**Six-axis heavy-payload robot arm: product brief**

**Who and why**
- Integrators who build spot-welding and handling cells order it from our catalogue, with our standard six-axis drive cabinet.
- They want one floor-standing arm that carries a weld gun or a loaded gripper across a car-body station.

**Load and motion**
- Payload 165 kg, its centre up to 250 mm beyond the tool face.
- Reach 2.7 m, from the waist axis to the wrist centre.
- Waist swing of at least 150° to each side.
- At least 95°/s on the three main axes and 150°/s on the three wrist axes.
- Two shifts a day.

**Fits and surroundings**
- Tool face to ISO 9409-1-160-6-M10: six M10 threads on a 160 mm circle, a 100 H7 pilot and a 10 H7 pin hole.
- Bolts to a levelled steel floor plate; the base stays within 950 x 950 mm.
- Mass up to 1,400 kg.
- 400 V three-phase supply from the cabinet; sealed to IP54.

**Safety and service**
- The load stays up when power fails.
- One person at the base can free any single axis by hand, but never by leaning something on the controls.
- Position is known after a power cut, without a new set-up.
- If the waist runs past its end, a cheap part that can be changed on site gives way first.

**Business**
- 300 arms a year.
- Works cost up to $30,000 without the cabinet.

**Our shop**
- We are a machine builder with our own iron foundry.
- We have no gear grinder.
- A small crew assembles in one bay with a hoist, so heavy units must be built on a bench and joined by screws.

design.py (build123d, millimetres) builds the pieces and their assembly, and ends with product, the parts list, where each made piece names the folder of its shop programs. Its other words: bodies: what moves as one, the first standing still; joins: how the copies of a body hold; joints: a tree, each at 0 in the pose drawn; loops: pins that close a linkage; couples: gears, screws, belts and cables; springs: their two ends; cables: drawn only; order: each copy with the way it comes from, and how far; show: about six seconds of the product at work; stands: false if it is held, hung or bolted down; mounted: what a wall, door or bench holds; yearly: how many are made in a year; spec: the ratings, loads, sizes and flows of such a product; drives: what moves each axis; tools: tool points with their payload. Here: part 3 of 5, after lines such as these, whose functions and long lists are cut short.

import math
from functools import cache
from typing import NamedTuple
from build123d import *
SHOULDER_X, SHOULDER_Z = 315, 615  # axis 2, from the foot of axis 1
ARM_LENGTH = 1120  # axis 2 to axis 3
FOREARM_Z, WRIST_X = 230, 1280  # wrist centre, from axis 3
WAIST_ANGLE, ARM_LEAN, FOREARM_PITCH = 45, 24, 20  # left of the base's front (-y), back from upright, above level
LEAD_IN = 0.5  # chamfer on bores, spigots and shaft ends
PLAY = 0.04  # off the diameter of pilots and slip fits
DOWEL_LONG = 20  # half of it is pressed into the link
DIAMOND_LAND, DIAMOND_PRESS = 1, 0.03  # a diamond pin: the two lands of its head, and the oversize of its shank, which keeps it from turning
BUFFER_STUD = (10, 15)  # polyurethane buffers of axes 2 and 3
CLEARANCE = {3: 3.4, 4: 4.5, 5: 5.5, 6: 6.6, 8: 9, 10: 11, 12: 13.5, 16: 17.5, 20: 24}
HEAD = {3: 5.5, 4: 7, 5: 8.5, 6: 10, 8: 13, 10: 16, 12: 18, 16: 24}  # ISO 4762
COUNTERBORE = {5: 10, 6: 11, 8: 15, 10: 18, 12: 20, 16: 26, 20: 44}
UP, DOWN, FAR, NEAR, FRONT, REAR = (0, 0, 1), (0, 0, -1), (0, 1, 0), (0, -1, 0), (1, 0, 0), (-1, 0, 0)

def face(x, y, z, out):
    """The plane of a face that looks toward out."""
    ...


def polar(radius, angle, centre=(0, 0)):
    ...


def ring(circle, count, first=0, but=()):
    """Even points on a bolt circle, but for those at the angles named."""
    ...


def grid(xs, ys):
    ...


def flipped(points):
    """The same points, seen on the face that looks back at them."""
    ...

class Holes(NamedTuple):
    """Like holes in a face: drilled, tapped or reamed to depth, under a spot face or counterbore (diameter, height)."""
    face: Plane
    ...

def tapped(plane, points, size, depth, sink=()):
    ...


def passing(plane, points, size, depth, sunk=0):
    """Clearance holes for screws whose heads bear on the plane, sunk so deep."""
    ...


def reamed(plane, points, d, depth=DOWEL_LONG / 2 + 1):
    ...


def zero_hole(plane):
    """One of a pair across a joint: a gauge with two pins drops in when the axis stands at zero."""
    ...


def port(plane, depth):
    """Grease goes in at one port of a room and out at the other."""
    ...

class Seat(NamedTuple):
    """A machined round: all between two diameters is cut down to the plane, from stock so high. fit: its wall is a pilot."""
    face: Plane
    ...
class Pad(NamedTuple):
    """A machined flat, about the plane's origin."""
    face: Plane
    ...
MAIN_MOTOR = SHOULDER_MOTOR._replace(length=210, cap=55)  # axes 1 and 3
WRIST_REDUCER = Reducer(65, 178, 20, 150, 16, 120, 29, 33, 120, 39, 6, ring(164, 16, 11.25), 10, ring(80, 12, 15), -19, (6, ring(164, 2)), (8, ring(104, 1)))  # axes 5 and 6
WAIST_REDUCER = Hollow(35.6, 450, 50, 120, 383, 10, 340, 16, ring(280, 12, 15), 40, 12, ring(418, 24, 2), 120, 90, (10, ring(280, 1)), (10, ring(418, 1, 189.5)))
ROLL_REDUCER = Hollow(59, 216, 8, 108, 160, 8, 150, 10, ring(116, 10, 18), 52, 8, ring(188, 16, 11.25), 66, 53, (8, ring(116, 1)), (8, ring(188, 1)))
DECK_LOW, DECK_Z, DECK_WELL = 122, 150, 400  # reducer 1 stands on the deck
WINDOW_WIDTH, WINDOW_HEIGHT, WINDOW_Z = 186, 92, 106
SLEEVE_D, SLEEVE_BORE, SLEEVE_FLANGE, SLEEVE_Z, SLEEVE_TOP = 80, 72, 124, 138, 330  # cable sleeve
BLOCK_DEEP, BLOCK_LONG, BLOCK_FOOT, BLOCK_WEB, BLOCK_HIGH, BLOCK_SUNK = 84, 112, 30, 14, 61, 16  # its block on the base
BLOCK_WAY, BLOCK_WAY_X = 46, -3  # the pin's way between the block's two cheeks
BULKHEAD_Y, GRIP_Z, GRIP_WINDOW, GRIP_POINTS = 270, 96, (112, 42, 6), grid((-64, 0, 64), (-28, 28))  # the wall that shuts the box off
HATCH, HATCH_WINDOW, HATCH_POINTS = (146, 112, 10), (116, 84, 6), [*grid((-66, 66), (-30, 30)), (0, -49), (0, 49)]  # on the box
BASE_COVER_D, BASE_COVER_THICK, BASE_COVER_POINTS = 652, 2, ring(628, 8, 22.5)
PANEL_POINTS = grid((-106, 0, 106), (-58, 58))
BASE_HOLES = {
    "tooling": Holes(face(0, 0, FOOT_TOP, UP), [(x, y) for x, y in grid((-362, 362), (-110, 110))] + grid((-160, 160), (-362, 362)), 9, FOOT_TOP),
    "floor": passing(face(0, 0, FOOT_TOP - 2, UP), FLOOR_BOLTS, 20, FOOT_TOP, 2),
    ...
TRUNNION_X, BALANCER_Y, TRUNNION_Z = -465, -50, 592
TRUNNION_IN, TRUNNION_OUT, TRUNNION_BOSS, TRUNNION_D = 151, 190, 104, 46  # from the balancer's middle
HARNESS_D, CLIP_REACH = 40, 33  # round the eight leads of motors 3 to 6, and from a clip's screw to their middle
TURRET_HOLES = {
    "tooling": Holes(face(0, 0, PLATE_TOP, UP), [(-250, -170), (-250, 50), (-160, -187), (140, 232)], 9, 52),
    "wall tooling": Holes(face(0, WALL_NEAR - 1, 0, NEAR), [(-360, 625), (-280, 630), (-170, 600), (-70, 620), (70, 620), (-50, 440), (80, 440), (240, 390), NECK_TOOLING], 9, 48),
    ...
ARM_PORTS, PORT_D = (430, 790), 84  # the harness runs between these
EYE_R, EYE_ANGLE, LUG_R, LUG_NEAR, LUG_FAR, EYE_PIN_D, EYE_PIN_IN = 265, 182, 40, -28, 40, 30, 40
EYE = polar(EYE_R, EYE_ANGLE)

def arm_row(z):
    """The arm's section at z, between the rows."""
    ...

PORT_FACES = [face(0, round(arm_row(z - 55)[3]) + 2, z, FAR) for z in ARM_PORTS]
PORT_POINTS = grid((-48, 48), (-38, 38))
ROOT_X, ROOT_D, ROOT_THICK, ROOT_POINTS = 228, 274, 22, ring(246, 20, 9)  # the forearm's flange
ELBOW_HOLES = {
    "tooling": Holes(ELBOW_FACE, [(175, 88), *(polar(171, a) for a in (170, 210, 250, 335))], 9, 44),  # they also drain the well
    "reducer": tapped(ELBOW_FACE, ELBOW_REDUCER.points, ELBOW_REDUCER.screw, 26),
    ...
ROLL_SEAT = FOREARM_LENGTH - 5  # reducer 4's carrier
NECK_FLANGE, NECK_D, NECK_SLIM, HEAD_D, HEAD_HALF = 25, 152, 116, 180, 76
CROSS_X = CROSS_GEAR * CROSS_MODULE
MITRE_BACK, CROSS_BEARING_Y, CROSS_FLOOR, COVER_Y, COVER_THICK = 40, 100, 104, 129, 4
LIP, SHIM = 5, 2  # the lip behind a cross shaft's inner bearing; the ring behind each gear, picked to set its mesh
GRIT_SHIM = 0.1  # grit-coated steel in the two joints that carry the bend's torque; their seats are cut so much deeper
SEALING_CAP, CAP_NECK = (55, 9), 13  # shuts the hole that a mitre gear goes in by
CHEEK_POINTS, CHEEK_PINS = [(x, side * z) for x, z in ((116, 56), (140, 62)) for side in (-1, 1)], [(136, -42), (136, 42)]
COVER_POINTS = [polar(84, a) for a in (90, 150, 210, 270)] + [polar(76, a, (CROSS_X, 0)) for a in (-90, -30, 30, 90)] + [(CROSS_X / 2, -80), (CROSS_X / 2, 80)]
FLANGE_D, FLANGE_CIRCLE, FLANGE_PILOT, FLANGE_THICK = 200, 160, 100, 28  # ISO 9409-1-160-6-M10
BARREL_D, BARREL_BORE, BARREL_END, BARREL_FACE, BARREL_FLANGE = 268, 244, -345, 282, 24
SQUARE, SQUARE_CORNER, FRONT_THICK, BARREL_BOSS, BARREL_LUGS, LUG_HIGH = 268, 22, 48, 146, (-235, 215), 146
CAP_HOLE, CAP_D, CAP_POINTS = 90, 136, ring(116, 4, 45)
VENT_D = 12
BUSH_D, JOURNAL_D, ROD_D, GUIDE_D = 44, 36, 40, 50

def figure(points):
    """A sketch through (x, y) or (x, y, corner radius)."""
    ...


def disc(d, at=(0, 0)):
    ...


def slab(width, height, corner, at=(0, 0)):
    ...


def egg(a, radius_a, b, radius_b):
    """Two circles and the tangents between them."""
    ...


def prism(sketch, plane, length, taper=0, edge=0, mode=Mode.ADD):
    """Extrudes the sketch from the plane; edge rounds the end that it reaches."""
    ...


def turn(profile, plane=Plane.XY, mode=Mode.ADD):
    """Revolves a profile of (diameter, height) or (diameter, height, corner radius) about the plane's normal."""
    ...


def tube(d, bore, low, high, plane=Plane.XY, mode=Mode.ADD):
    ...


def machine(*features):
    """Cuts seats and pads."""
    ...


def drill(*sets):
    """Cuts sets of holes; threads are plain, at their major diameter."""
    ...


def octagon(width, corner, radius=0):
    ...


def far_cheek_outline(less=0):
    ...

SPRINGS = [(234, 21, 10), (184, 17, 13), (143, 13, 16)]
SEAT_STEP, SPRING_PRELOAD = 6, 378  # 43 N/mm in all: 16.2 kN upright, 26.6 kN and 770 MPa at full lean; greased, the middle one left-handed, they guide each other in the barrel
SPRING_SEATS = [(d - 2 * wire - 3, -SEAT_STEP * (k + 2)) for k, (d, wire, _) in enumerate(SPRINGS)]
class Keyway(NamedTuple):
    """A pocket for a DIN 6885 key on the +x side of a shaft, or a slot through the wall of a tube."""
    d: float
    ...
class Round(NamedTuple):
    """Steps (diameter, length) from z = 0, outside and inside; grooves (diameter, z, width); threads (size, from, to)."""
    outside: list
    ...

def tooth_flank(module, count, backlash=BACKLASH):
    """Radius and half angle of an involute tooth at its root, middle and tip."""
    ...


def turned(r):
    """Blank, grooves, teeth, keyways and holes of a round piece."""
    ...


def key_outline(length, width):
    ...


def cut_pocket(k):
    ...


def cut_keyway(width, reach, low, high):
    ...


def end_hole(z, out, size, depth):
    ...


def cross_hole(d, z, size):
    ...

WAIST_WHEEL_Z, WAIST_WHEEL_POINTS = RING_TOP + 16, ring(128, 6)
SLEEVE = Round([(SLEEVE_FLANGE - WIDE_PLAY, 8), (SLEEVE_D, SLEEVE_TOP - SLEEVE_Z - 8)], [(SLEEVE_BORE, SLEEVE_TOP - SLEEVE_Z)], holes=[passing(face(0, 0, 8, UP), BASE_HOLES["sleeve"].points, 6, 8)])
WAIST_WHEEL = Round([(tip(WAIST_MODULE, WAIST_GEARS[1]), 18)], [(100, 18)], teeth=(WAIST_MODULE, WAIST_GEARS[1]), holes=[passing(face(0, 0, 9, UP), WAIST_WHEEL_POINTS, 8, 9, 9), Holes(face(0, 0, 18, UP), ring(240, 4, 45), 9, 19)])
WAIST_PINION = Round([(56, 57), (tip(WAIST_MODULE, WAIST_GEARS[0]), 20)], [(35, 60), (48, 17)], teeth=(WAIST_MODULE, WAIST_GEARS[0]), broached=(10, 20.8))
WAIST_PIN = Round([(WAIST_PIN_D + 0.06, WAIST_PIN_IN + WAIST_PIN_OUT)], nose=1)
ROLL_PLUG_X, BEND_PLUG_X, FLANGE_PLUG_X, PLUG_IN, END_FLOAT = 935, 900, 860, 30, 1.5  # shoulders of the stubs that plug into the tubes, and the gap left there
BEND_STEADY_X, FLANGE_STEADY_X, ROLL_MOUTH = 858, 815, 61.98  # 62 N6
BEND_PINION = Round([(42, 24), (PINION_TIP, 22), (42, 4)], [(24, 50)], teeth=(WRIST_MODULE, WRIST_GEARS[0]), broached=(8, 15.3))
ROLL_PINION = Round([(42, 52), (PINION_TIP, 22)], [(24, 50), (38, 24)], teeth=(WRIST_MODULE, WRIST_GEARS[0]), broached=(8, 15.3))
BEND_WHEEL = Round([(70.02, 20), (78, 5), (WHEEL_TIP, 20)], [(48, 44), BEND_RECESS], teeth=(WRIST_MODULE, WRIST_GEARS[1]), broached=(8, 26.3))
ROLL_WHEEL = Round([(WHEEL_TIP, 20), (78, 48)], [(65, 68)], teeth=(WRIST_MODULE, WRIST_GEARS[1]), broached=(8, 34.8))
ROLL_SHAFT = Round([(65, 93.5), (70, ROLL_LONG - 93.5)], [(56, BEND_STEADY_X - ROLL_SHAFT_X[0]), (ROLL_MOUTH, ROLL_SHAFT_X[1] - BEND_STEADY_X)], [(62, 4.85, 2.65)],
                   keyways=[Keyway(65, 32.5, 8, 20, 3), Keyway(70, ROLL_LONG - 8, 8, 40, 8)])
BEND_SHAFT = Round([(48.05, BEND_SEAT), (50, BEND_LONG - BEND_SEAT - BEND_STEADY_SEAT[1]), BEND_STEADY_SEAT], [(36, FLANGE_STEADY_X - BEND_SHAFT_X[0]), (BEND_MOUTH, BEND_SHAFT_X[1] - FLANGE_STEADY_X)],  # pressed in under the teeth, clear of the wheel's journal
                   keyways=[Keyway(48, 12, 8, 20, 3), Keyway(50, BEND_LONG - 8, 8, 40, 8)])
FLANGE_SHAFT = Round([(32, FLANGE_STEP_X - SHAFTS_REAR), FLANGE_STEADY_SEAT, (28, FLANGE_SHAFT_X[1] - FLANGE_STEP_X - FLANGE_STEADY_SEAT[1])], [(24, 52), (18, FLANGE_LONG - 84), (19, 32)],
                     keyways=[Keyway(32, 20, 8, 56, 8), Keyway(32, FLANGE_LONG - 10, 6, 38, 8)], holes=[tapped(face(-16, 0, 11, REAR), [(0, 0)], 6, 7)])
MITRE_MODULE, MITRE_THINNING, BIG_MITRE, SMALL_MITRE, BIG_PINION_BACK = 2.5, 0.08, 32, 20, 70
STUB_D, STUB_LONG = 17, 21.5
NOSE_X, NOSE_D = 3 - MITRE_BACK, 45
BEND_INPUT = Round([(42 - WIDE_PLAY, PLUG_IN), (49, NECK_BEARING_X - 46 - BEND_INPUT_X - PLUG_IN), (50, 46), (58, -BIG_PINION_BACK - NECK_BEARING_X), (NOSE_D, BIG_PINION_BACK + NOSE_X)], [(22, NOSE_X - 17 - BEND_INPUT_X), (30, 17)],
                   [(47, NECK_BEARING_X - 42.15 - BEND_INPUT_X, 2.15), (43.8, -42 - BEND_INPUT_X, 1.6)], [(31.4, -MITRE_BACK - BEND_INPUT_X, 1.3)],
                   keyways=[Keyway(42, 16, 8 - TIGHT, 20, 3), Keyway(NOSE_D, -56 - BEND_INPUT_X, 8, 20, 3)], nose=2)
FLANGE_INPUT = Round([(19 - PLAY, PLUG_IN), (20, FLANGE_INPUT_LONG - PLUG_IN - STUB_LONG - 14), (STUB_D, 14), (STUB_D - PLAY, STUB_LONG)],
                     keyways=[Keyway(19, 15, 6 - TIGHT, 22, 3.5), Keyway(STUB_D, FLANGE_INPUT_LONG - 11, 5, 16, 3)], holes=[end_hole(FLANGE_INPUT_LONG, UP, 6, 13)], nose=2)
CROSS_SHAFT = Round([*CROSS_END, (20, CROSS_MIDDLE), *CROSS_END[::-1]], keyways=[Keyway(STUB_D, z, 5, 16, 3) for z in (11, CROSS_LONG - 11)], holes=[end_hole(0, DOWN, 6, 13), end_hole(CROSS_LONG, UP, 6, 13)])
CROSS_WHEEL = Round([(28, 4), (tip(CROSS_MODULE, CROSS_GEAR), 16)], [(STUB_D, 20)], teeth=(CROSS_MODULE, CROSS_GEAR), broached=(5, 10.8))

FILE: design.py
TOOL_FLANGE = Round([(FLANGE_D, FLANGE_THICK)], [(WRIST_REDUCER.out, 4), (40, 16), (FLANGE_PILOT, 8)],
                    holes=[passing(face(0, 0, 10, UP), WRIST_REDUCER.out_points, WRIST_REDUCER.out_screw, 6, 10), tapped(face(0, 0, FLANGE_THICK, UP), ring(FLANGE_CIRCLE, 6, 30), 10, 18), Holes(face(0, 0, FLANGE_THICK, UP), [(FLANGE_CIRCLE / 2, 0)], 10, 12, "reamed"),
                           reamed(face(0, 0, 4, DOWN), flipped(WRIST_REDUCER.out_pins[1]), WRIST_REDUCER.out_pins[0]), zero_hole(face(-FLANGE_D / 2, 0, FLANGE_THICK / 2, REAR))])

# balancer: places along it with the arm upright
EYE_UPRIGHT = round(math.dist((SHOULDER_X + EYE[0], SHOULDER_Z + EYE[1]), (TRUNNION_X, TRUNNION_Z)))
EYE_D, EYE_THICK, EYE_SHANK, EYE_BEARING = 80, 38, 84, (30, 62, 25)
ROD_END, ROD_THREAD, ROD_SEAT, PULL_THICK, THRUST = BARREL_END + 6, 24, 25, 22, 4
PULL_LONG = PULL_THICK + 3 * SEAT_STEP
NUT_WELL = (56, 18)  # in the back of the pull plate
NUT_SEAT = ROD_END + 34 + THRUST
PULL_Z = NUT_SEAT - NUT_WELL[1]
ROD_BODY = EYE_UPRIGHT - EYE_SHANK - PULL_Z - PULL_LONG
ROD_SHOULDER = EYE_UPRIGHT - EYE_SHANK - ROD_END
RELIEF, NUT_THREAD, NUT_HIGH, EYE_THREAD = (19.6, 4.5), 27.5, 23.9, 27
ROD = Round([(ROD_THREAD, NUT_THREAD), RELIEF, (ROD_SEAT - PLAY, PULL_Z + PULL_LONG - ROD_END - NUT_THREAD - RELIEF[1]), (ROD_D - 0.06, ROD_BODY), RELIEF, (ROD_THREAD, EYE_THREAD)],
            threads=[(ROD_THREAD, 0, NUT_THREAD), (ROD_THREAD, ROD_SHOULDER + RELIEF[1], ROD_SHOULDER + RELIEF[1] + EYE_THREAD)], holes=[cross_hole(ROD_D, ROD_SHOULDER - 14, 8)])
PULL_PLATE = Round([(BARREL_BORE - 8, PULL_THICK), *[(d, SEAT_STEP) for d, _ in SPRING_SEATS]], [NUT_WELL, (ROD_SEAT, PULL_LONG - NUT_WELL[1])])
BUSH_PRESS = 0.09  # a bush's bore closes by about as much
ROD_GUIDE, WIPER = Round([(GUIDE_D + 15, 5), (GUIDE_D, 65)], [(ROD_D, 70)]), 5
# Grease runs from a nipple through the pin into a groove of the bush, and on into the barrel; an O-ring shuts the bush's mouth
GREASE_GROOVE, BUSH_SEAL = (JOURNAL_D + 2, 7, 2.5), (JOURNAL_D + 3.3, 2.5, 2.5)
TRUNNION_BUSH = Round([(BUSH_D + 10, 2), (BUSH_D + BUSH_PRESS, 22)], [(JOURNAL_D + BUSH_PRESS, 24)], bore_grooves=[BUSH_SEAL, GREASE_GROOVE])
JOURNAL_Z, NIPPLE = 12 + TRUNNION_OUT - BARREL_BOSS - 2.2, 8
GREASE_Z = JOURNAL_Z + GREASE_GROOVE[1] + GREASE_GROOVE[2] / 2
TRUNNION_PIN = Round([(TRUNNION_BOSS - 4, 12), (TRUNNION_D - PLAY, JOURNAL_Z - 12), (JOURNAL_D - 0.06, 24)],
                     holes=[passing(face(0, 0, 8, DOWN), ring(72, 4, 45), 8, 4, 8), end_hole(0, DOWN, NIPPLE, 10), Holes(face(0, 0, 0, DOWN), [(0, 0)], 6.8, GREASE_Z + 2), Holes(face(JOURNAL_D / 2, 0, GREASE_Z, FRONT), [(0, 0)], 2.5, JOURNAL_D / 2)])
EYE_PIN_LONG = LUG_NEAR + EYE_PIN_IN - BALANCER_Y + EYE_BEARING[2] / 2 - 0.5
EYE_PIN_HEAD = 6
EYE_PIN = Round([(38, EYE_PIN_HEAD), (EYE_PIN_D - 0.01, EYE_PIN_LONG)], [(CLEARANCE[12], EYE_PIN_HEAD + EYE_PIN_LONG)])
EYE_SPACER = Round([(38, LUG_NEAR - BALANCER_Y - EYE_BEARING[2] / 2)], [(EYE_PIN_D + 0.2, LUG_NEAR - BALANCER_Y - EYE_BEARING[2] / 2)])


@cache
def make_cable_sleeve():
    return turned(SLEEVE)


@cache
def make_waist_wheel():
    return turned(WAIST_WHEEL)


@cache
def make_waist_pinion():
    return turned(WAIST_PINION)


@cache
def make_waist_stop_pin():
    return turned(WAIST_PIN)


@cache
def make_bend_pinion():
    return turned(BEND_PINION)


@cache
def make_roll_pinion():
    return turned(ROLL_PINION)


@cache
def make_bend_wheel():
    return turned(BEND_WHEEL)


@cache
def make_roll_wheel():
    return turned(ROLL_WHEEL)


@cache
def make_roll_shaft():
    return turned(ROLL_SHAFT)


@cache
def make_bend_shaft():
    return turned(BEND_SHAFT)


@cache
def make_flange_shaft():
    return turned(FLANGE_SHAFT)


@cache
def make_bend_input_shaft():
    return turned(BEND_INPUT)


@cache
def make_flange_input_shaft():
    return turned(FLANGE_INPUT)


@cache
def make_cross_shaft():
    return turned(CROSS_SHAFT)


@cache
def make_cross_wheel():
    return turned(CROSS_WHEEL)


@cache
def make_tool_flange():
    return turned(TOOL_FLANGE)


@cache
def make_balancer_rod():
    return turned(ROD)


@cache
def make_pull_plate():
    return turned(PULL_PLATE)


@cache
def make_trunnion_bush():
    return turned(TRUNNION_BUSH)


@cache
def make_trunnion_pin():
    return turned(TRUNNION_PIN)


@cache
def make_eye_pin():
    return turned(EYE_PIN)


@cache
def make_eye_spacer():
    return turned(EYE_SPACER)


# ================================================================ milled, cut and coiled pieces
EYE_LIP = (EYE_THICK - EYE_BEARING[2]) / 2
EYE_SEATS = [Seat(face(0, 0, EYE_LIP, UP), EYE_BEARING[1], 0, EYE_THICK - EYE_LIP, "bore", EYE_THICK - EYE_LIP), Seat(face(0, 0, -1, UP), 54, 0, EYE_LIP + 1)]
EYE_GROOVE = (65, EYE_LIP + EYE_BEARING[2], 2.15)  # DIN 472, 62
EYE_HOLE = tapped(face(-EYE_SHANK, 0, EYE_THICK / 2, REAR), [(0, 0)], ROD_THREAD, 36)
EYE_NIPPLE = tapped(face(0, EYE_D / 2, EYE_THICK / 2, FAR), [(0, 0)], NIPPLE, 12)  # over the groove in the bearing's outer ring


def eye_outline():
    with BuildSketch() as outline:
        Circle(EYE_D / 2)
        add(figure([(-EYE_SHANK, -22, 2), (0, -22), (0, 22), (-EYE_SHANK, 22, 2)]))
        fillet(outline.vertices().filter_by(lambda v: abs(abs(v.Y) - 22) < 0.01 and v.X > -EYE_D / 2), 16)
    return outline.sketch


@cache
def make_rod_eye():
    with BuildPart() as part:
        prism(eye_outline(), Plane.XY, EYE_THICK)
        machine(*EYE_SEATS)
        tube(EYE_GROOVE[0], 0, EYE_GROOVE[1], sum(EYE_GROOVE[1:]), mode=Mode.SUBTRACT)
        drill(EYE_HOLE, EYE_NIPPLE)
    return part.part


BLOCK_HOLES = passing(face(0, 0, BLOCK_FOOT - 17, UP), BASE_HOLES["stop"].points, 16, BLOCK_FOOT - 17, 17)
BLOCK_WAY_LONG = (BLOCK_LONG - BLOCK_WEB) / 2 + 12  # from the web out past the block's end
BLOCK_WAYS = [Pad(face(BLOCK_WAY_X, way * (BLOCK_WEB + BLOCK_WAY_LONG) / 2, BLOCK_FOOT, UP), BLOCK_WAY, BLOCK_WAY_LONG, BLOCK_HIGH - BLOCK_FOOT) for way in (-1, 1)]


@cache
def make_waist_stop_block():
    with BuildPart() as part:
        Box(BLOCK_DEEP, BLOCK_LONG, BLOCK_HIGH, align=(Align.CENTER, Align.CENTER, Align.MIN))
        machine(*BLOCK_WAYS)
        drill(BLOCK_HOLES)
    return part.part


EYE_NOW = polar(EYE_R, EYE_ANGLE + ARM_LEAN, (SHOULDER_X, SHOULDER_Z))
DRAWN_OUT = math.dist(EYE_NOW, (TRUNNION_X, TRUNNION_Z)) - EYE_UPRIGHT
SPRING_ENDS = [(PULL_Z + PULL_THICK + k * SEAT_STEP + DRAWN_OUT, BARREL_FACE - (k + 1) * SEAT_STEP) for k in range(len(SPRINGS))]


def coil(k):
    (d, wire, _), (low, high) = SPRINGS[k], SPRING_ENDS[k]
    with BuildPart() as part:
        tube(d, d - 2 * wire, 0, high - low)
    return part.part


@cache
def make_outer_spring():
    return coil(0)


@cache
def make_middle_spring():
    return coil(1)


@cache
def make_inner_spring():
    return coil(2)


SHEET, PANEL_THICK, GASKET, BOARD = 3, 4, 1, 1.6
PANEL_WIDTH, PANEL_HEIGHT = 232, 134
CONNECTORS = {"Power connector": (23, 130), "Signal connector": (-23, 103)}  # heavy-duty, sizes 24B and 16B: below the panel's middle, and between its screws
BOARD_WIDTH, BOARD_HEIGHT, BOARD_POINTS, BOARD_STAND, BOARD_GAP = 110, 78, grid((-50, 50), (-34, 34)), 14, 12
BOARD_NOTCH, BRAKE_PLUG, BATTERY_PLUG = (28, 48), (-49, 0), (34, -30)  # the brake lead passes the battery board in the notch
HOLDER_Y = 8  # the cells' holder
BUTTONS, ENABLE, BUTTON_HOLE, GUARD, GUARD_POINTS = grid((-12, 12, 36), (-9, 9)), (-36, 0), 13, (116, 52, 6), [(-52, 0), (52, 0)]
GROMMET_D = 58


def connector_points(span, y=0):
    return grid((-span / 2, span / 2), (y - 16, y + 16))


PANEL_HOLES = tapped(face(0, 0, PANEL_THICK, UP), [p for y, span in CONNECTORS.values() for p in connector_points(span, y)], 4, PANEL_THICK + 2)
HATCH_HOLES = [tapped(face(0, 0, PANEL_THICK, UP), GUARD_POINTS, 4, PANEL_THICK + 2), Holes(face(0, 0, PANEL_THICK, UP), BOARD_POINTS, 4.2, PANEL_THICK + 1)]


def plate(outline, thick, *cuts, holes=()):
    """A flat piece, less windows and (diameter, points)."""
    with BuildPart() as part:
        with BuildSketch():
            add(outline)
            for cut in cuts:
                if isinstance(cut, tuple):
                    with Locations(cut[1]):
                        Circle(cut[0] / 2, mode=Mode.SUBTRACT)
                else:
                    add(cut, mode=Mode.SUBTRACT)
        extrude(amount=thick)
        drill(*holes)
    return part.part


def panel_blank():
    return plate(slab(PANEL_WIDTH, PANEL_HEIGHT, 8), PANEL_THICK, (CLEARANCE[6], PANEL_POINTS), *[slab(span - 17, 35, 3, (0, y)) for y, span in CONNECTORS.values()])


@cache
def make_connector_panel():
    with BuildPart() as part:
        add(panel_blank())
        drill(PANEL_HOLES)
    return part.part


@cache
def make_panel_gasket():
    return plate(slab(PANEL_WIDTH, PANEL_HEIGHT, 8), GASKET, (CLEARANCE[6], PANEL_POINTS), slab(WINDOW_WIDTH + 4, WINDOW_HEIGHT + 4, 14))


def hatch_blank():
    return plate(slab(*HATCH), PANEL_THICK, (CLEARANCE[6], HATCH_POINTS), (BUTTON_HOLE, [*BUTTONS, ENABLE]))


@cache
def make_hatch():
    with BuildPart() as part:
        add(hatch_blank())
        drill(*HATCH_HOLES)
    return part.part

@cache
def make_hatch_gasket():
    return plate(slab(*HATCH), GASKET, (CLEARANCE[6], HATCH_POINTS), slab(*HATCH_WINDOW))


@cache
def make_base_cover():
    """The floor of the base's hollow, on which the harness lies; what runs down the sleeve drains through it."""
    return plate(disc(BASE_COVER_D), BASE_COVER_THICK, (CLEARANCE[6], BASE_COVER_POINTS), (8, ring(520, 4, 45)))


@cache
def make_button_guard():
    """A frame round the brake buttons, so that nothing flat can press them."""
    return plate(slab(*GUARD), SHEET, slab(90, 36, 6), (CLEARANCE[4], GUARD_POINTS))


@cache
def make_button_skin():
    """The buttons end 1 under the hatch's face, and are pressed through this rubber."""
    return plate(slab(*GUARD), GASKET, (CLEARANCE[4], GUARD_POINTS))


# Power leads have three phases, earth and a brake pair: cores of 4 mm2 for motors 1 to 3, of 1.5 mm2 for the wrist
POWER_DS, ENCODER_D, BRAKE_LEAD_D, BATTERY_LEAD_D = (15, 15, 15, 11, 11, 11), 7, 7, 4
LEAD_DS = [(d, ENCODER_D) for d in POWER_DS]
# Where the two leads of each motor lie: in the grip, in the bundle up the arm (motors 3 to 6), on the turret (1 and 2), and in the waist
GRIP_LANES = [((18 * (2.5 - k), 9), (12 * (2.5 - k), -11)) for k in range(6)]
ARM_LANES = [((11.5, 0), (8.3, 13)), ((-2.5, 13.3), (-12, 10)), ((-13.5, 0), (-12, -10)), ((-2.5, -13.3), (8.3, -13))]
TURRET_LANES = [((-8, 0), (0, -10)), ((8, 0), (0, 10))]
WAIST_LANES = [((20.5, way * 8.5), (10, way * 19.5)) for way in (-1, 1)] + [[(u - 8, v) for u, v in pair] for pair in ARM_LANES]
GRIP, GRIP_THICK, GRIP_TIGHT = (144, 70, 8), 8, 0.6


def lead_holes(lanes, less=0):
    return [disc(d - less, at) for ds, pair in zip(LEAD_DS[-len(lanes):], lanes) for d, at in zip(ds, pair)]


@cache
def make_harness_grip():
    # Squeezed against the bulkhead, it holds each lead by itself and seals the connector box
    return plate(slab(*GRIP), GRIP_THICK, (CLEARANCE[6], GRIP_POINTS), *lead_holes(GRIP_LANES, GRIP_TIGHT))


@cache
def make_grip_plate():
    return plate(slab(*GRIP), PANEL_THICK, (CLEARANCE[6], GRIP_POINTS), slab(*GRIP_WINDOW))


@cache
def make_port_cover():
    return plate(slab(120, 104, 16), SHEET, (CLEARANCE[6], PORT_POINTS), disc(GROMMET_D))


@cache
def make_balancer_cap():
    return plate(disc(CAP_D), SHEET, (CLEARANCE[6], CAP_POINTS), disc(6))


@cache
def make_gear_cover():
    return plate(far_cheek_outline(1), COVER_THICK, (CLEARANCE[5], COVER_POINTS))


@cache
def make_gear_gasket():
    return plate(far_cheek_outline(1), GASKET, (CLEARANCE[5], COVER_POINTS), egg((0, 0), 71, (CROSS_X, 0), 70))


@cache
def make_reducer_shim():
    """Lies between reducer 5 and the wrist housing."""
    return plate(disc(WRIST_REDUCER.d - 2), GRIT_SHIM, (CLEARANCE[6], WRIST_REDUCER.points + WRIST_REDUCER.pins[1]), disc(WRIST_REDUCER.pilot + 2))


@cache
def make_cheek_shim():
    """Lies between the cheek and the tilt body."""
    return plate(figure([(96, -20), (102, -72, 10), (156, -75, 6), (156, 75, 6), (102, 72, 10), (96, 20)]), GRIT_SHIM, (CLEARANCE[12], CHEEK_POINTS), (CLEARANCE[10], CHEEK_PINS))


@cache
def make_brake_board():
    return plate(slab(BOARD_WIDTH, BOARD_HEIGHT, 3), BOARD, (3.2, BOARD_POINTS))


@cache
def make_battery_board():
    return plate(slab(BOARD_WIDTH, BOARD_HEIGHT, 3), BOARD, (3.2, BOARD_POINTS), (4, [(0, HOLDER_Y + way * 15) for way in (-1, 1)]), slab(*BOARD_NOTCH, 3, (-BOARD_WIDTH / 2, 0)))


# ================================================================ bought parts, to their catalogue sizes
GAP = 0.1  # between the parts of a bought unit


def add_key(d, key, low, high):
    prism(key_outline(high - low, key[0] - PLAY), face(d / 2 - 2, 0, (low + high) / 2, FRONT), 2 + key[1])


def ring_groove(d, z, cord):
    """The groove of an O-ring in a pilot."""
    tube(d + 2, d - 1.6 * cord, z - 0.68 * cord, z + 0.68 * cord, mode=Mode.SUBTRACT)


def rotor_profile(m, gap=0):
    """Shaft, magnets, brake disc and encoder disc inside the housing."""
    d, back = m.square, -m.length
    steps = [(m.shaft + 8, m.collar + gap * 9), (m.shaft + 8, -34 + gap), (d * 0.5, -34 + gap), (d * 0.5, back + 70 - gap), (m.shaft, back + 70 - gap), (m.shaft, back + 44 + gap), (d * 0.66, back + 44 + gap), (d * 0.66, back + 36 - gap),
             (14, back + 36 - gap), (14, back - 12 + gap), (44, back - 12 + gap), (44, back - 15 - gap)]
    return [(0, steps[0][1]), *[(a + 2 * gap, z) for a, z in steps], (0, steps[-1][1])]


@cache
def make_stator(m):
    a, notch = m.square / 2, m.circle / math.sqrt(8) - HEAD[m.screw] / 2 - 4
    corner = [(a, -notch + 6), (a, notch - 6), (a - 3, notch), (notch + 8, notch), (notch, notch + 8), (notch, a - 3)]
    fluted = [polar(math.hypot(x, y), math.degrees(math.atan2(y, x)) + 90 * k) for k in range(4) for x, y in corner]
    with BuildPart() as part:
        prism(octagon(m.square, m.square / 18), face(0, 0, 0, DOWN), m.plate)
        prism(figure(fluted), face(0, 0, -m.plate, DOWN), m.length - m.plate - 66)
        prism(figure([(x * 0.985, y * 0.985) for x, y in fluted]), face(0, 0, 66 - m.length, DOWN), 3)  # seam before the brake
        prism(figure(fluted), face(0, 0, 63 - m.length, DOWN), 63)
        prism(octagon(m.square * 0.72, m.square * 0.14), face(0, 0, -m.length, DOWN), m.cap, edge=4)  # encoder
        turn([(0, 0), (m.pilot - PLAY, 0), (m.pilot - PLAY, m.collar - LEAD_IN), (m.pilot - 1, m.collar), (0, m.collar)])
        tube(m.pilot - 12, 0, m.collar - 2, m.collar, mode=Mode.SUBTRACT)  # only the pilot's rim stands level with the shaft's shoulder
        ring_groove(m.pilot, m.collar / 2, 2)
        for socket, plug in zip(m.sockets, (m.plug, 23)):
            tube(SOCKET_D * PLUG_SCALE[plug], 0, -1, SOCKET_HIGH * PLUG_SCALE[plug], socket)
        lid = face(2 - a, 0, 32 - m.length, REAR)  # sunk lid of the brake's terminals, with its four screws
        prism(slab(56, 50, 5), lid, 3, mode=Mode.SUBTRACT)
        for at in grid((-19, 19), (-16, 16)):
            prism(disc(8, at), lid, 1.8)
        turn(rotor_profile(m, GAP), mode=Mode.SUBTRACT)
        drill(motor_holes(m))
    return part.part


def motor_holes(m):
    return passing(face(0, 0, -m.plate, DOWN), m.points, m.screw, m.plate)


def shaft_hole(m):
    return end_hole(m.reach, UP, m.end_screw, 26)


@cache
def make_rotor(m):
    with BuildPart() as part:
        turn(rotor_profile(m))
        turn([(0, m.collar), (m.shaft - 0.01, m.collar), (m.shaft - 0.01, m.reach - 1), (m.shaft - 2, m.reach), (0, m.reach)])
        add_key(m.shaft, m.key, m.collar + 6, m.reach - 4)
        drill(shaft_hole(m))
    return part.part


SOCKET_D, SOCKET_HIGH, PLUG_AXIS, PLUG_LONG = 20, 12, 27, 42  # M23 motor connector
PLUG_SCALE = {23: 1, 40: 1.5}


@cache
def make_motor_plug(size):
    sized = lambda profile: [[v * PLUG_SCALE[size] for v in p] for p in profile]
    with BuildPart() as part:
        turn(sized([(SOCKET_D, 1), (27, 1), (27, 15), (24, 16), (24, 38, 5), (0, 38), (0, SOCKET_HIGH), (SOCKET_D, SOCKET_HIGH)]))
        turn(sized([(0, 0), (20, 0), (20, PLUG_LONG - 14), (23, PLUG_LONG - 14), (23, PLUG_LONG - 4), (17, PLUG_LONG), (0, PLUG_LONG)]), face(0, 0, PLUG_AXIS * PLUG_SCALE[size], NEAR))
    return part.part


def carrier_outside(r, gap=0):
    """The carrier's way through the case, with the main bearings' shoulder."""
    d = min(r.out, r.rear - 24) + 2 * gap
    top = 12 + math.copysign(gap, d + 12 - r.out)
    return [(d, -r.rear_length + 4 - gap), (d, -12 - gap), (d + 12, -12 - gap), (d + 12, top), (r.out - PLAY + 2 * gap, top)]


def input_profile(r, gap=0):
    d, top = (60 if r.out > 150 else 26) + 2 * gap, r.out_z - 14 + gap
    return [(d, r.input_z - gap * 99), (d, -gap), (d + 14, -gap), (d + 14, top - 8), (d - 10, top - 8), (d - 10, top), (0, top), (0, r.input_z - gap * 99)]


def case_holes(r):
    return passing(face(0, 0, r.flange, UP), r.points, r.screw, r.flange)


def output_holes(r):
    return tapped(face(0, 0, r.out_z, UP), r.out_points, r.out_screw, 1.75 * r.out_screw + 3)


@cache
def make_reducer_case(r):
    body = r.pilot - 4 if r.out > 150 else r.pilot
    with BuildPart() as part:
        inside = carrier_outside(r, GAP)
        turn([(62, -r.rear_length), (r.rear, -r.rear_length), (r.rear, -r.pilot_length), (r.pilot - 2, -r.pilot_length), (r.pilot - PLAY, 1 - r.pilot_length), (r.pilot - PLAY, 0), (r.d, 0), (r.d, r.flange), (body, r.flange), (body, r.nose),
              (inside[-1][0], r.nose), *inside[::-1], (62, inside[0][1])])
        ring_groove(r.pilot, -8, 3 if r.out > 150 else 2)
        drill(case_holes(r), reamed(face(0, 0, 0, DOWN), flipped(r.pins[1]), r.pins[0]))
    return part.part


@cache
def make_reducer_carrier(r):
    outside = carrier_outside(r)
    with BuildPart() as part:
        turn([(0, outside[0][1]), *outside, (r.out - PLAY, r.out_z - LEAD_IN), (r.out - 1, r.out_z), (0, r.out_z)])
        turn(input_profile(r, GAP), mode=Mode.SUBTRACT)
        if r.out < 150:
            tube(62, 0, -r.rear_length, r.input_z + GAP, mode=Mode.SUBTRACT)
        drill(output_holes(r), reamed(face(0, 0, r.out_z, UP), r.out_pins[1], r.out_pins[0]))
    return part.part


STUB_HOLE = end_hole(WRIST_REDUCER.input_z - STUB_LONG, DOWN, 6, 13)
STUB_KEYWAY = Keyway(STUB_D, WRIST_REDUCER.input_z - 11, 5, 16, 3)


@cache
def make_reducer_input(r):
    with BuildPart() as part:
        turn(input_profile(r))
        if r.out > 150:  # keyed socket for the motor's shaft
            tube(MAIN_MOTOR.shaft, 0, r.input_z - 1, r.input_z + 50, mode=Mode.SUBTRACT)
            cut_keyway(10, 20.8, r.input_z - 1, r.input_z + 50)
        else:  # keyed stub for a mitre gear
            tube(STUB_D - 0.01, 0, r.input_z - STUB_LONG, r.input_z)
            cut_pocket(STUB_KEYWAY)
            drill(STUB_HOLE)
    return part.part


def hollow_parting(h, gap=0):
    return [(h.carrier - PLAY + gap, 14 - gap), (h.carrier + 14 + gap, 14 - gap), (h.carrier + 14 + gap, 44 + gap), (h.carrier - 8 + gap, 44 + gap), (h.carrier - 8 + gap, h.high + 4)]


def hollow_shaft(h, gap=0):
    return [(h.shaft + gap, 20 - gap), (h.shaft + 12 + gap, 20 - gap), (h.shaft + 12 + gap, 70 + gap), (h.shaft + gap, 70 + gap)]


def carrier_holes(h):
    """The waist's carrier is screwed from under the base's deck, the other through itself."""
    if h is WAIST_REDUCER:
        return tapped(face(0, 0, 0, DOWN), flipped(h.points), h.screw, 28)
    return passing(face(0, 0, h.grip, UP), h.points, h.screw, h.grip, h.high + 4 - h.grip)


def ring_holes(h):
    """The waist's screws go up through the case into the turret, from pockets in its rim."""
    if h is WAIST_REDUCER:
        return passing(face(0, 0, h.high - h.grip, DOWN), flipped(h.out_points), h.out_screw, h.grip, h.high - h.grip - h.low)
    return tapped(face(0, 0, h.high, UP), h.out_points, h.out_screw, 2 * h.out_screw + 3)


ROLL_PORTS = [port(face(way * ROLL_REDUCER.d / 2, 0, 30, out), 14) for way, out in ((-1, REAR), (1, FRONT))]
WHEEL_HOLES = tapped(face(0, 0, WAIST_WHEEL_Z - DECK_Z, UP), WAIST_WHEEL_POINTS, 8, 14)


@cache
def make_hollow_case(h):
    inside = hollow_parting(h, GAP)
    with BuildPart() as part:
        under = [(h.pilot, 10), (h.pilot, h.low)] if h.low > 10 else []
        top = h.high + h.pilot_length
        turn([(inside[0][0], min(h.low, 10)), *under, (h.d - 4, h.low), (h.d, h.low + 2), (h.d, h.high - 1), (h.d - 2, h.high), (h.pilot - PLAY, h.high), (h.pilot - PLAY, top - 1), (h.pilot - 2, top), (inside[-1][0], top), *inside[-2::-1]])
        if h.d < 300:  # front plate round the centre shaft, with a way to each of the carrier's screws
            tube(h.carrier, h.shaft + GAP, h.high + 4 + GAP, top)
            drill(Holes(face(0, 0, top, UP), h.points, COUNTERBORE[h.screw], 4), *ROLL_PORTS)
        else:
            for x, y in h.out_points:
                prism(slab(24, 16, 1, (h.d / 2 - 4, 0)).rotate(Axis.Z, math.degrees(math.atan2(y, x))), face(0, 0, h.high - h.grip, DOWN), h.high - h.grip - h.low, mode=Mode.SUBTRACT)
        ring_groove(h.pilot, h.high + h.pilot_length / 2, 3 if h.d > 300 else 2)
        drill(ring_holes(h), reamed(face(0, 0, h.high, UP), h.out_pins[1], h.out_pins[0]))
    return part.part


@cache
def make_hollow_carrier(h):
    mouth = SLEEVE_FLANGE + 6 if h.d > 300 else h.shaft + GAP
    with BuildPart() as part:
        turn([(mouth, 0), (h.carrier - 1, 0), (h.carrier - PLAY, LEAD_IN), *hollow_parting(h), (h.shaft + 36, h.high + 4), (h.shaft + 36, h.high - 2), (h.shaft + GAP, h.high - 2), *hollow_shaft(h, GAP)[::-1], (h.shaft + GAP, 9), (mouth, 8)])
        drill(carrier_holes(h), reamed(face(0, 0, 0, DOWN), flipped(h.pins[1]), h.pins[0]))
    return part.part


@cache
def make_hollow_input(h):
    with BuildPart() as part:
        if h.d > 300:  # flange for the waist wheel
            top = WAIST_WHEEL_Z - DECK_Z
            turn([(h.bore, 12), (h.shaft, 12), *hollow_shaft(h), (h.shaft, h.high - 1), (150, h.high - 1), (150, top), (100 - PLAY, top), (100 - PLAY, top + 7), (99, top + 8), (h.bore, top + 8)])
            drill(WHEEL_HOLES)
        else:  # keyed stub for the roll shaft
            stub = ROLL_PLUG_X - PLUG_IN - ROOT_X - ROLL_SEAT
            turn([(h.bore, stub), (ROLL_MOUTH - 4, stub), (ROLL_MOUTH - PLAY, stub + 2), (ROLL_MOUTH - PLAY, stub + PLUG_IN), (h.shaft, stub + PLUG_IN), *hollow_shaft(h), (h.shaft, h.high + h.pilot_length), (h.bore, h.high + h.pilot_length)])
            add_key(ROLL_MOUTH, (8, 2.5), stub + 6, stub + 26)
    return part.part


@cache
def make_mitre(count, width, bore, front, hub, back, boss, neck, keyway):
    """A straight mitre gear with its cone apex at the origin and a tooth on +x; front and back are its faces."""
    heel = MITRE_MODULE * count / math.sqrt(2)
    toe = 1 - width / heel
    cone = lambda rise, size=1: ((heel + rise) * size * math.sqrt(2), (heel - rise) * size / math.sqrt(2))  # diameter and z, so far above the pitch cone
    virtual = count * math.sqrt(2)
    flank = [(r, math.radians(180 / virtual - a)) for r, a in tooth_flank(MITRE_MODULE, virtual, MITRE_THINNING)]
    flank.append((flank[-1][0] + 1, flank[-1][1] * 1.1))
    gap = [(r * math.cos(a) - heel, way * r * math.sin(a)) for way in (1, -1) for r, a in flank[::way]]
    with BuildPart() as cutter:
        loft([Plane(Vector(1, 0, 1) * (heel * size / math.sqrt(2)), (1, 0, -1), (1, 0, 1)) * figure([(x * size, y * size) for x, y in gap]) for size in (toe - 0.03, 1.03)], ruled=True)
    with BuildPart() as part:
        root_toe, root_heel = cone(-2 * MITRE_MODULE, toe), cone(-2 * MITRE_MODULE)
        turn([(bore, front), (root_toe[0] - 2 * abs(front - root_toe[1]) * (count > SMALL_MITRE) / 4 - 1, front), root_toe, cone(MITRE_MODULE, toe), cone(MITRE_MODULE), root_heel, (hub, root_heel[1] + 1), (hub, back - neck), (boss, back - neck), (boss, back), (bore, back)])
        add([Rot(0, 0, (k + 0.5) * 360 / count) * cutter.part for k in range(count)], mode=Mode.SUBTRACT)
        cut_keyway(*keyway, 0, back + 1)
    return part.part


SMALL_MITRE_GEAR = (SMALL_MITRE, 10, STUB_D, MITRE_BACK - STUB_LONG - 0.5, 32, MITRE_BACK - SHIM, 25, 7, (5, 10.8))
BIG_MITRE_WHEEL = (BIG_MITRE, 13, STUB_D, HEAD_HALF + WRIST_REDUCER.input_z - STUB_LONG - 0.5, 40, HEAD_HALF + WRIST_REDUCER.input_z - SHIM, 25, 4, (5, 10.8))
BIG_MITRE_PINION = (BIG_MITRE, 13, NOSE_D, 42, 62, BIG_PINION_BACK, 58, 4, (8, 24.8))
BEARINGS = {"6903": (17, 30, 7), "6210": (50, 90, 20), "6013": (65, 100, 18), "6014": (70, 110, 20), "6912": (60, 85, 13), "6710": (50, 62, 6), "6806": (30, 42, 7), "22206": EYE_BEARING}


@cache
def make_bearing_ring(number, outer):
    bore, d, width = BEARINGS[number]
    split, land, c = bore + (d - bore) * 0.32, d - (d - bore) * 0.26, LEAD_IN if d - bore > 13 else 0.3
    gap = PLAY * outer
    track = [(split + gap, width * 0.3 - gap), (land - 1 + gap, width * 0.3 - gap), (land - 1 + gap, width * 0.7 + gap), (split + gap, width * 0.7 + gap)]
    if number == "6903":
        track = []
    with BuildPart() as part:
        if outer:
            turn([(split + PLAY, 0.3), (land, 0.3), (land, 0), (d - 2 * c, 0), (d, c), (d, width - c), (d - 2 * c, width), (land, width), (land, width - 0.3), (split + PLAY, width - 0.3), *track[::-1]])
        else:
            turn([(bore + 2 * c, 0), (split, 0), *track, (split, width), (bore + 2 * c, width), (bore, width - c), (bore, c)])
    return part.part


CIRCLIPS = {  # groove, width at the back, at the lugs, thickness; A: DIN 471 on a shaft, J: DIN 472 in a bore
    "A50": (47, 5.1, 6.9, 2), "A65": (62, 6.3, 7.8, 2.5), "J30": (31.4, 3, 4.8, 1.2), "J62": (65, 5.5, 7.3, 2), "J90": (93.5, 7.6, 8.6, 3), "J100": (103.5, 8, 9.2, 3)}
SNAP_RING = (43.8, 2.3, 1.5)  # SW 45, without lugs: groove, width, thickness


def split_ring(outside, bore, groove, thick):
    prism(outside, Plane.XY, thick)
    prism(bore, Plane.XY, thick, mode=Mode.SUBTRACT)
    prism(figure([(0, 0), (-groove, -groove / 9), (-groove, groove / 9)]), Plane.XY, thick, mode=Mode.SUBTRACT)


@cache
def make_circlip(number):
    groove, back, lug, thick = CIRCLIPS[number]
    way = 1 if number[0] == "A" else -1
    bore, outside = (disc(groove - way * 2 * PLAY), disc(groove + way * 1.35 * back, (way * 0.325 * back, 0)))[::way]
    middle = (groove + way * (lug + 0.2)) / 2
    with BuildPart() as part:
        split_ring(outside, bore, groove, thick)
        for hand in (-1, 1):
            at = polar(middle, 180 + hand * (7 + math.degrees(lug / 2 / middle)))
            prism(disc(lug - 0.2, at), Plane.XY, thick)
            prism(disc(0.38 * lug, at), Plane.XY, thick, mode=Mode.SUBTRACT)
    return part.part


@cache
def make_snap_ring():
    groove, width, thick = SNAP_RING
    with BuildPart() as part:
        split_ring(disc(groove + 2 * width), disc(groove - 2 * PLAY), groove, thick)
    return part.part


@cache
def make_rod_guide():
    return turned(ROD_GUIDE)


@cache
def make_wiper():
    with BuildPart() as part:
        turn([(GUIDE_D, 0), (GUIDE_D, WIPER), (ROD_D + 4, WIPER), (ROD_D + 0.6, WIPER + 3), (ROD_D - 0.3, WIPER + 3), (ROD_D + 2, 0)])
    return part.part


@cache
def make_buffer(d):
    """Polyurethane on a steel plate with a stud; the plate's face is z = 0."""
    size, long = BUFFER_STUD
    with BuildPart() as part:
        turn([(0, -long), (size - 1.2, -long), (size, 0.6 - long), (size, 0), (d, 0), (d, d, 4), (0, d)])
    return part.part


@cache
def make_key(width, height, length):
    with BuildPart() as part:
        prism(key_outline(length, width - 0.02), Plane.XY, height)
    return part.part


@cache
def make_ring(d, bore, thick):
    """Washers, spacers and the like."""
    with BuildPart() as part:
        tube(d, bore, 0, thick)
    return part.part


@cache
def make_o_ring(bore, cord):
    with BuildPart() as part:
        Torus((bore + cord) / 2, cord / 2)
    return part.part


@cache
def make_lip_seal(shaft, d, width):
    with BuildPart() as part:
        turn([(d, 0), (d, width), (d - 4, width), (d - 4, 2), (shaft + 8, 2), (shaft + 5, width - 2), (shaft - 0.3, width - 2), (shaft - 0.3, width - 3), (shaft + 3, 0)])
    return part.part


def hexagon(across):
    with BuildSketch() as sketch:
        RegularPolygon(across / 2, 6, major_radius=False)
    return sketch.sketch


SOCKET_KEY = {3: 2.5, 4: 3, 5: 4, 6: 5, 8: 6, 10: 8, 12: 10, 16: 14}


@cache
def make_screw(size, length):
    with BuildPart() as part:
        turn([(0, -length), (size - 1.2, -length), (size, 0.6 - length), (size, 0), (HEAD[size], 0), (HEAD[size], 0.9 * size), (HEAD[size] - 0.18 * size, size), (0, size)])
        prism(hexagon(SOCKET_KEY[size]), face(0, 0, size, DOWN), 0.55 * size, mode=Mode.SUBTRACT)
    return part.part


@cache
def make_button_screw(size, length):
    d, high = {4: (7.6, 2.2), 5: (9.5, 2.75), 6: (10.5, 3.3)}[size]
    with BuildPart() as part:
        turn([(0, -length), (size - 1.2, -length), (size, 0.6 - length), (size, 0), (d, 0), (d, 0.15 * high), (0.85 * d, 0.55 * high), (0.5 * d, high), (0, high)])
        prism(hexagon(SOCKET_KEY[size - 1]), face(0, 0, high, DOWN), 0.6 * high, mode=Mode.SUBTRACT)
    return part.part


@cache
def make_grease_plug():
    with BuildPart() as part:
        turn([(0, -9), (9, -9), (10, -8.5), (10, 0), (14, 0), (14, 3), (0, 3)])
        prism(hexagon(5), face(0, 0, 3, DOWN), 5, mode=Mode.SUBTRACT)
    return part.part


@cache
def make_set_screw(size, length):
    with BuildPart() as part:
        turn([(0, -length), (size - 1.2, -length), (size, 0.6 - length), (size, 0), (0, 0)])
        prism(hexagon(size / 2), face(0, 0, 0, DOWN), 0.39 * size, mode=Mode.SUBTRACT)
    return part.part


@cache
def make_grease_nipple():
    with BuildPart() as part:
        turn([(0, -5.5), (NIPPLE - 1, -5.5), (NIPPLE, -5), (NIPPLE, 0), (4.6, 0), (4.6, 5.5), (6.5, 7.5), (4.6, 10), (0, 10)])
        prism(hexagon(9), Plane.XY, 3)
        tube(2, 0, -6, 8, mode=Mode.SUBTRACT)
    return part.part


@cache
def make_nut():
    with BuildPart() as part:
        prism(hexagon(36), Plane.XY, NUT_HIGH)
        tube(ROD_THREAD, 0, -1, NUT_HIGH + 1, mode=Mode.SUBTRACT)
    return part.part


@cache
def make_dowel(d):
    with BuildPart() as part:
        turn([(0, 0), (0.8 * d, 0), (d, d / 10), (d, DOWEL_LONG - d / 10), (0.8 * d, DOWEL_LONG), (0, DOWEL_LONG)])
    return part.part


@cache
def make_diamond_pin(d):
    """A round shank, and a head that bears only on two lands, toward +y and -y."""
    head, half, land = d - PLAY, DOWEL_LONG / 2, DIAMOND_LAND / 2
    edge = math.sqrt(head ** 2 / 4 - land ** 2)
    relief = [(d, -d), (land, -edge), (0.4 * d, 0), (land, edge), (d, d)]
    with BuildPart() as part:
        turn([(0, 0), (0.8 * d, 0), (d + DIAMOND_PRESS, d / 10), (d + DIAMOND_PRESS, half), (head, half), (head, DOWEL_LONG - d / 10), (0.8 * d, DOWEL_LONG), (0, DOWEL_LONG)])
        for way in (-1, 1):
            prism(figure([(way * x, y) for x, y in relief]), Plane.XY.offset(half), half, mode=Mode.SUBTRACT)
    return part.part


@cache
def make_grommet():
    with BuildPart() as part:
        turn([(0, -3), (GROMMET_D + 6, -3), (GROMMET_D + 6, 0), (GROMMET_D, 0), (GROMMET_D, SHEET), (GROMMET_D + 10, SHEET), (GROMMET_D + 6, SHEET + 5), (0, SHEET + 5)])
        for hole in lead_holes(ARM_LANES):
            prism(hole, Plane.XY.offset(-3), SHEET + 8, mode=Mode.SUBTRACT)
    return part.part


@cache
def make_edge_ring():
    """Rubber edging on the sleeve's mouth, which is z = 0; it is stretched on."""
    with BuildPart() as part:
        turn([(SLEEVE_BORE - 4, -4), (SLEEVE_BORE, -4), (SLEEVE_BORE, 0), (SLEEVE_D - 2, 0), (SLEEVE_D - 2, -4), (SLEEVE_D + 6, -4), (SLEEVE_D + 6, 4, 3), (SLEEVE_BORE - 4, 4, 3)])
    return part.part


@cache
def make_sealing_cap():
    d, high = SEALING_CAP
    with BuildPart() as part:
        turn([(0, 0), (d, 0), (d, high), (d - 4, high), (d - 4, 2), (0, 2)])
    return part.part


@cache
def make_breather():
    with BuildPart() as part:
        turn([(0, -12), (VENT_D - 1, -12), (VENT_D, -11.5), (VENT_D, 0), (17, 0), (17, 3, 1), (0, 3)])
        prism(hexagon(6), face(0, 0, 3, DOWN), 5, mode=Mode.SUBTRACT)
    return part.part


CLIP_BORE, CLIP_WALL = HARNESS_D, 1.5
CLIP_AXIS = face(CLIP_REACH, 0, CLIP_BORE / 2 + CLIP_WALL + GAP, FAR)


@cache
def make_harness_clip():
    """A P-clip about its screw hole; the bundle runs along y."""
    with BuildPart() as part:
        prism(slab(CLIP_REACH + 9, 20, 2, (CLIP_REACH / 2 - 4.5, 0)), Plane.XY, 2 * CLIP_WALL)
        tube(CLIP_BORE + 2 * CLIP_WALL, 0, -10, 10, CLIP_AXIS)
        tube(CLIP_BORE, 0, -11, 11, CLIP_AXIS, Mode.SUBTRACT)
        tube(CLEARANCE[6], 0, -1, 4, mode=Mode.SUBTRACT)
    return part.part


@cache
def make_connector(span):
    """Bulkhead housing with its insert; the panel's face is z = 0."""
    with BuildPart() as part:
        prism(slab(span + 10, 43, 4), Plane.XY, 4)
        prism(slab(span - 10, 43, 5), Plane.XY, 28)
        prism(slab(span - 20, 34, 2), face(0, 0, 0, DOWN), 20)
        prism(slab(span - 19, 35, 2), face(0, 0, 28, DOWN), 12, mode=Mode.SUBTRACT)
        drill(passing(face(0, 0, 4, UP), connector_points(span), 4, 4))
    return part.part


WORLD = Location()
TURRET = Rot(0, 0, WAIST_ANGLE - 90)
ARM = TURRET * Pos(SHOULDER_X, 0, SHOULDER_Z) * Rot(0, -ARM_LEAN, 0)
ELBOW = ARM * Pos(0, 0, ARM_LENGTH) * Rot(0, ARM_LEAN - FOREARM_PITCH, 0)
WRIST = ELBOW * Pos(WRIST_X, 0, FOREARM_Z)
BALANCER_DIP = math.degrees(math.atan2(TRUNNION_Z - EYE_NOW[1], EYE_NOW[0] - TRUNNION_X))
BALANCER = TURRET * Pos(TRUNNION_X, BALANCER_Y, TRUNNION_Z) * Rot(0, 90 + BALANCER_DIP, 0)
FLIP = Rot(180, 0, 0)
PLACES, BODIES, JOINS, ORDER = {}, {"base": []}, [], []
OPEN = [ORDER]  # the order itself, and the groups being built aside


def lift(z, spin=0):
    return Pos(0, 0, z) * Rot(0, 0, spin)


def point(place, x=0, y=0, z=0):
    return [round(v, 4) for v in (place * Pos(x, y, z)).position]


def heading(place, way=UP):
    return [round(v, 7) for v in (place * Pos(way)).position - place.position]


def copy(piece, body, place):
    PLACES.setdefault(piece, []).append(place)
    name = f"{piece}-{len(PLACES[piece])}"
    BODIES.setdefault(body, []).append(name)
    return name


def step(names, place, way, travel):
    OPEN[-1].append({"put": names, "from": heading(place, way), "travel": travel} if OPEN[-1] else {"put": names})
    return names[0] if len(names) == 1 else names


def fit(piece, body, place, way=UP, travel=150, join=None):
    """Puts one copy in its place, coming from that way of its own frame."""
    name = step([copy(piece, body, place)], place, way, travel)
    if join:
        JOINS.append([name, *join])
    return name


def unit(parts, place, way=UP, travel=300):
    """Puts the parts of a bought unit together: (piece, body) or (piece, body, turn about the axis)."""
    return step([copy(piece, body, place * lift(0, *spin)) for piece, body, *spin in parts], place, way, travel)


def screws(piece, body, frame, holes, above=0, travel=None):
    """Screws on a set of holes, their heads so far above its face."""
    places = [frame * at * lift(above) for at in holes.places]
    return step([copy(piece, body, at) for at in places], places[0], UP, travel or 120)


def screws_from_side(piece, body, frame, holes, rise):
    """Screws of a flange behind a wider part: each is brought over its hole from the side."""
    for at, (x, y) in zip(holes.places, holes.points):
        up, aside = (Vector(heading(frame * at, way)) for way in ((0, 0, rise), (x, y, 0)))
        OPEN[-1].append({"put": [copy(piece, body, frame * at)], "path": [list(up), list(aside * 2)]})


def begin():
    OPEN.append([])


def end(name, place, way=UP, travel=400):
    """Closes the group that was built aside, and puts it in."""
    steps = OPEN.pop()
    OPEN[-1].append({"group": name, "steps": steps})
    step(["@" + name], place, way, travel)


def bearing(number, inner, outer, place, way=UP, travel=150):
    return unit([(f"Bearing {number} inner", inner), (f"Bearing {number} outer", outer)], place, way, travel)


def key(piece, body, shaft_place, k, tight_in=None):
    return fit(piece, body, shaft_place * face(k.d / 2 - k.depth, 0, k.z, FRONT).location, travel=30, join=tight_in and (tight_in, "press"))


def key_from_end(piece, body, shaft_place, k, way):
    """A key that lies partly inside a housing comes along its shaft, from that way, and drops in."""
    place = shaft_place * face(k.d / 2 - k.depth, 0, k.z, FRONT).location
    OPEN[-1].append({"put": [copy(piece, body, place)], "path": [heading(place, (0, 0, k.depth + 1)), heading(shaft_place, (0, 0, way * 40))]})


def dowels(body, link, frame, *sets):
    for holes in sets:
        for at in holes.places:
            fit(f"Dowel {holes.d}x{DOWEL_LONG}", body, frame * at * lift(-DOWEL_LONG / 2), travel=40, join=(link, "press"))


def diamond_pins(body, link, frame, *sets, about=(0, 0)):
    """They only set the angle about a pilot or a round dowel: their relieved sides look toward it and away from it."""
    for holes in sets:
        for at, (x, y) in zip(holes.places, holes.points):
            fit(f"Diamond pin {holes.d}x{DOWEL_LONG}", body, frame * at * lift(-DOWEL_LONG / 2, math.degrees(math.atan2(y - about[1], x - about[0]))), travel=40, join=(link, "press"))


def flush_plugs(body, frame, *ports):
    for holes in ports:
        fit("Flush plug", body, frame * holes.places[0] * lift(-1), travel=40)


def end_screw(washer, thick, screw, body, place):
    fit(washer, body, place, travel=80)
    fit(screw, body, place * lift(thick), travel=80)


def clips(body, frame, holes):
    for at in holes.places:
        fit("Harness clip", body, frame * at, travel=400)
        fit("Button screw M6x12", body, frame * at * lift(2 * CLIP_WALL), travel=400)


def mesh(own, toward, count, other):
    """Where the first tooth of a mate stands, that lies at the angle toward from a gear whose first tooth is at own."""
    return toward + 180 + 180 / other - (own - toward) * count / other


PLUG_TURN = {"waist rotor": 180, "shoulder rotor": 180, "elbow rotor": -45, "roll rotor": 45, "bend rotor": 0, "flange shaft": 0}  # their swivel, from pointing to the encoder


def motor(name, m, body, rotor_body, place, spin=0, pinion=None, shaft=None):
    """A motor with its O-ring and its pinion or shaft; place has the flange's face and the shaft's direction."""
    begin()
    stator, rotor = unit([(f"{name} stator", body), (f"{name} rotor", rotor_body, spin)], place)
    fit(f"O-ring {m.pilot - 3.3:.0f}x2", body, place * lift(m.collar / 2))
    if pinion:
        pinion = fit(pinion, rotor_body, place * lift(m.collar, spin))
        end_screw(f"End washer M{m.end_screw}", 4 if m.end_screw == 12 else 3, f"Screw M{m.end_screw}x25", rotor_body, place * lift(m.reach + 1))
    if shaft:
        fit(shaft, rotor_body, place * lift(m.collar))
        fit("Set screw M6x6", rotor_body, place * lift(m.collar) * FLANGE_SHAFT.holes[0].places[0] * lift(2), travel=30)
    end(rotor_body + " motor", place, DOWN, 900 if shaft else 500 if body == "turret" and pinion else 300)
    screws("Screw M12x35" if m.screw == 12 else "Screw M8x30", body, place, motor_holes(m), travel=m.length + 40)
    for socket, plug in zip(m.sockets, (m.plug, 23)):
        fit("Motor plug" + " M40" * (plug == 40), body, place * socket.location * lift(0, PLUG_TURN[rotor_body]), travel=20, join=(stator, "press"))  # pushed on, then locked by its coupling nut
    return stator, rotor, pinion


# ================================================================ way of the harness of torsion-rated leads
def via(body, frame, x, y, z, way):
    return body, Vector(point(frame, x, y, z)), Vector(heading(frame, way)).normalized()


def through_clip(body, frame, holes, way=FAR):
    return [via(body, frame * at, *CLIP_AXIS.origin, way) for at in holes.places]


def lane(bundle, u, v):
    """One lead of a bundle, so far off its middle; the bundle doesn't twist."""
    across, last, points = Vector(DOWN), Vector(NEAR), []
    for body, middle, way in bundle:
        across -= (last + way) * (across.dot(way) / (1 + last.dot(way)))
        points.append((body, middle + across * u + way.cross(across) * v, way))
        last = way
    return points


OUT_OF_PORT = [ARM * f.location for f in PORT_FACES]
ARM_MIDDLE = [(z, sum(arm_row(z)[1::2]) / 2) for z in (ARM_PORTS[0] + 90, ARM_PORTS[1] - 62)]
IN_GROMMETS = [via("arm", at, 0, 0, 6, way) for at, way in zip(OUT_OF_PORT, (DOWN, UP))]
WAIST_RUN = [  # it lies loose in the base: 1.2 m between the grip and the turret's clips share the waist's twist, 150 degrees a metre
    via("base", WORLD, -55, 140, 60, (-0.5, -0.4, 0)), via("base", WORLD, -190, 10, 46, (-0.3, -1, 0)), via("base", WORLD, -185, -135, 42, (0.5, -0.85, 0)), via("base", WORLD, -100, -195, 42, FRONT),
    via("base", WORLD, 0, -95, 42, FAR), via("base", WORLD, 0, 0, DECK_LOW + 5, UP), via("turret", TURRET, 0, 0, SLEEVE_TOP, UP)]
ARM_RUN = [  # the loops of axes 2 and 3 are each about 100 longer than they need be at the end of their range
    *through_clip("turret", TURRET, TURRET_HOLES["clips"]), via("turret", TURRET, 45, 105, 725, (0.3, 0.9, 0.4)), *through_clip("turret", TURRET, TURRET_HOLES["drum clip"]),
    via("arm", ARM, -40, 145, 335, (-0.6, -0.4, 0.6)), via("arm", ARM, -240, 85, 445, (-0.2, -0.2, 1)), via("arm", ARM, -165, 65, 535, (1, -0.1, 0.1)),
    via("arm", OUT_OF_PORT[0], -50, -25, 70, (0.8, 0.8, -0.2)), IN_GROMMETS[0], via("arm", OUT_OF_PORT[0], 0, 0, -30, DOWN),
    *[via("arm", ARM, 0, y, z, UP) for z, y in ARM_MIDDLE],
    via("arm", OUT_OF_PORT[1], 0, 0, -30, UP), IN_GROMMETS[1], via("arm", OUT_OF_PORT[1], -55, 25, 70, (-0.9, 0.7, 0.1)),
    via("arm", ARM, -185, 15, 660, (-0.5, 0, -0.1)), via("forearm", ELBOW, -270, 60, -320, (0.2, -0.2, 0.6)),
    *through_clip("forearm", ELBOW, ELBOW_HOLES["clip"]),
]
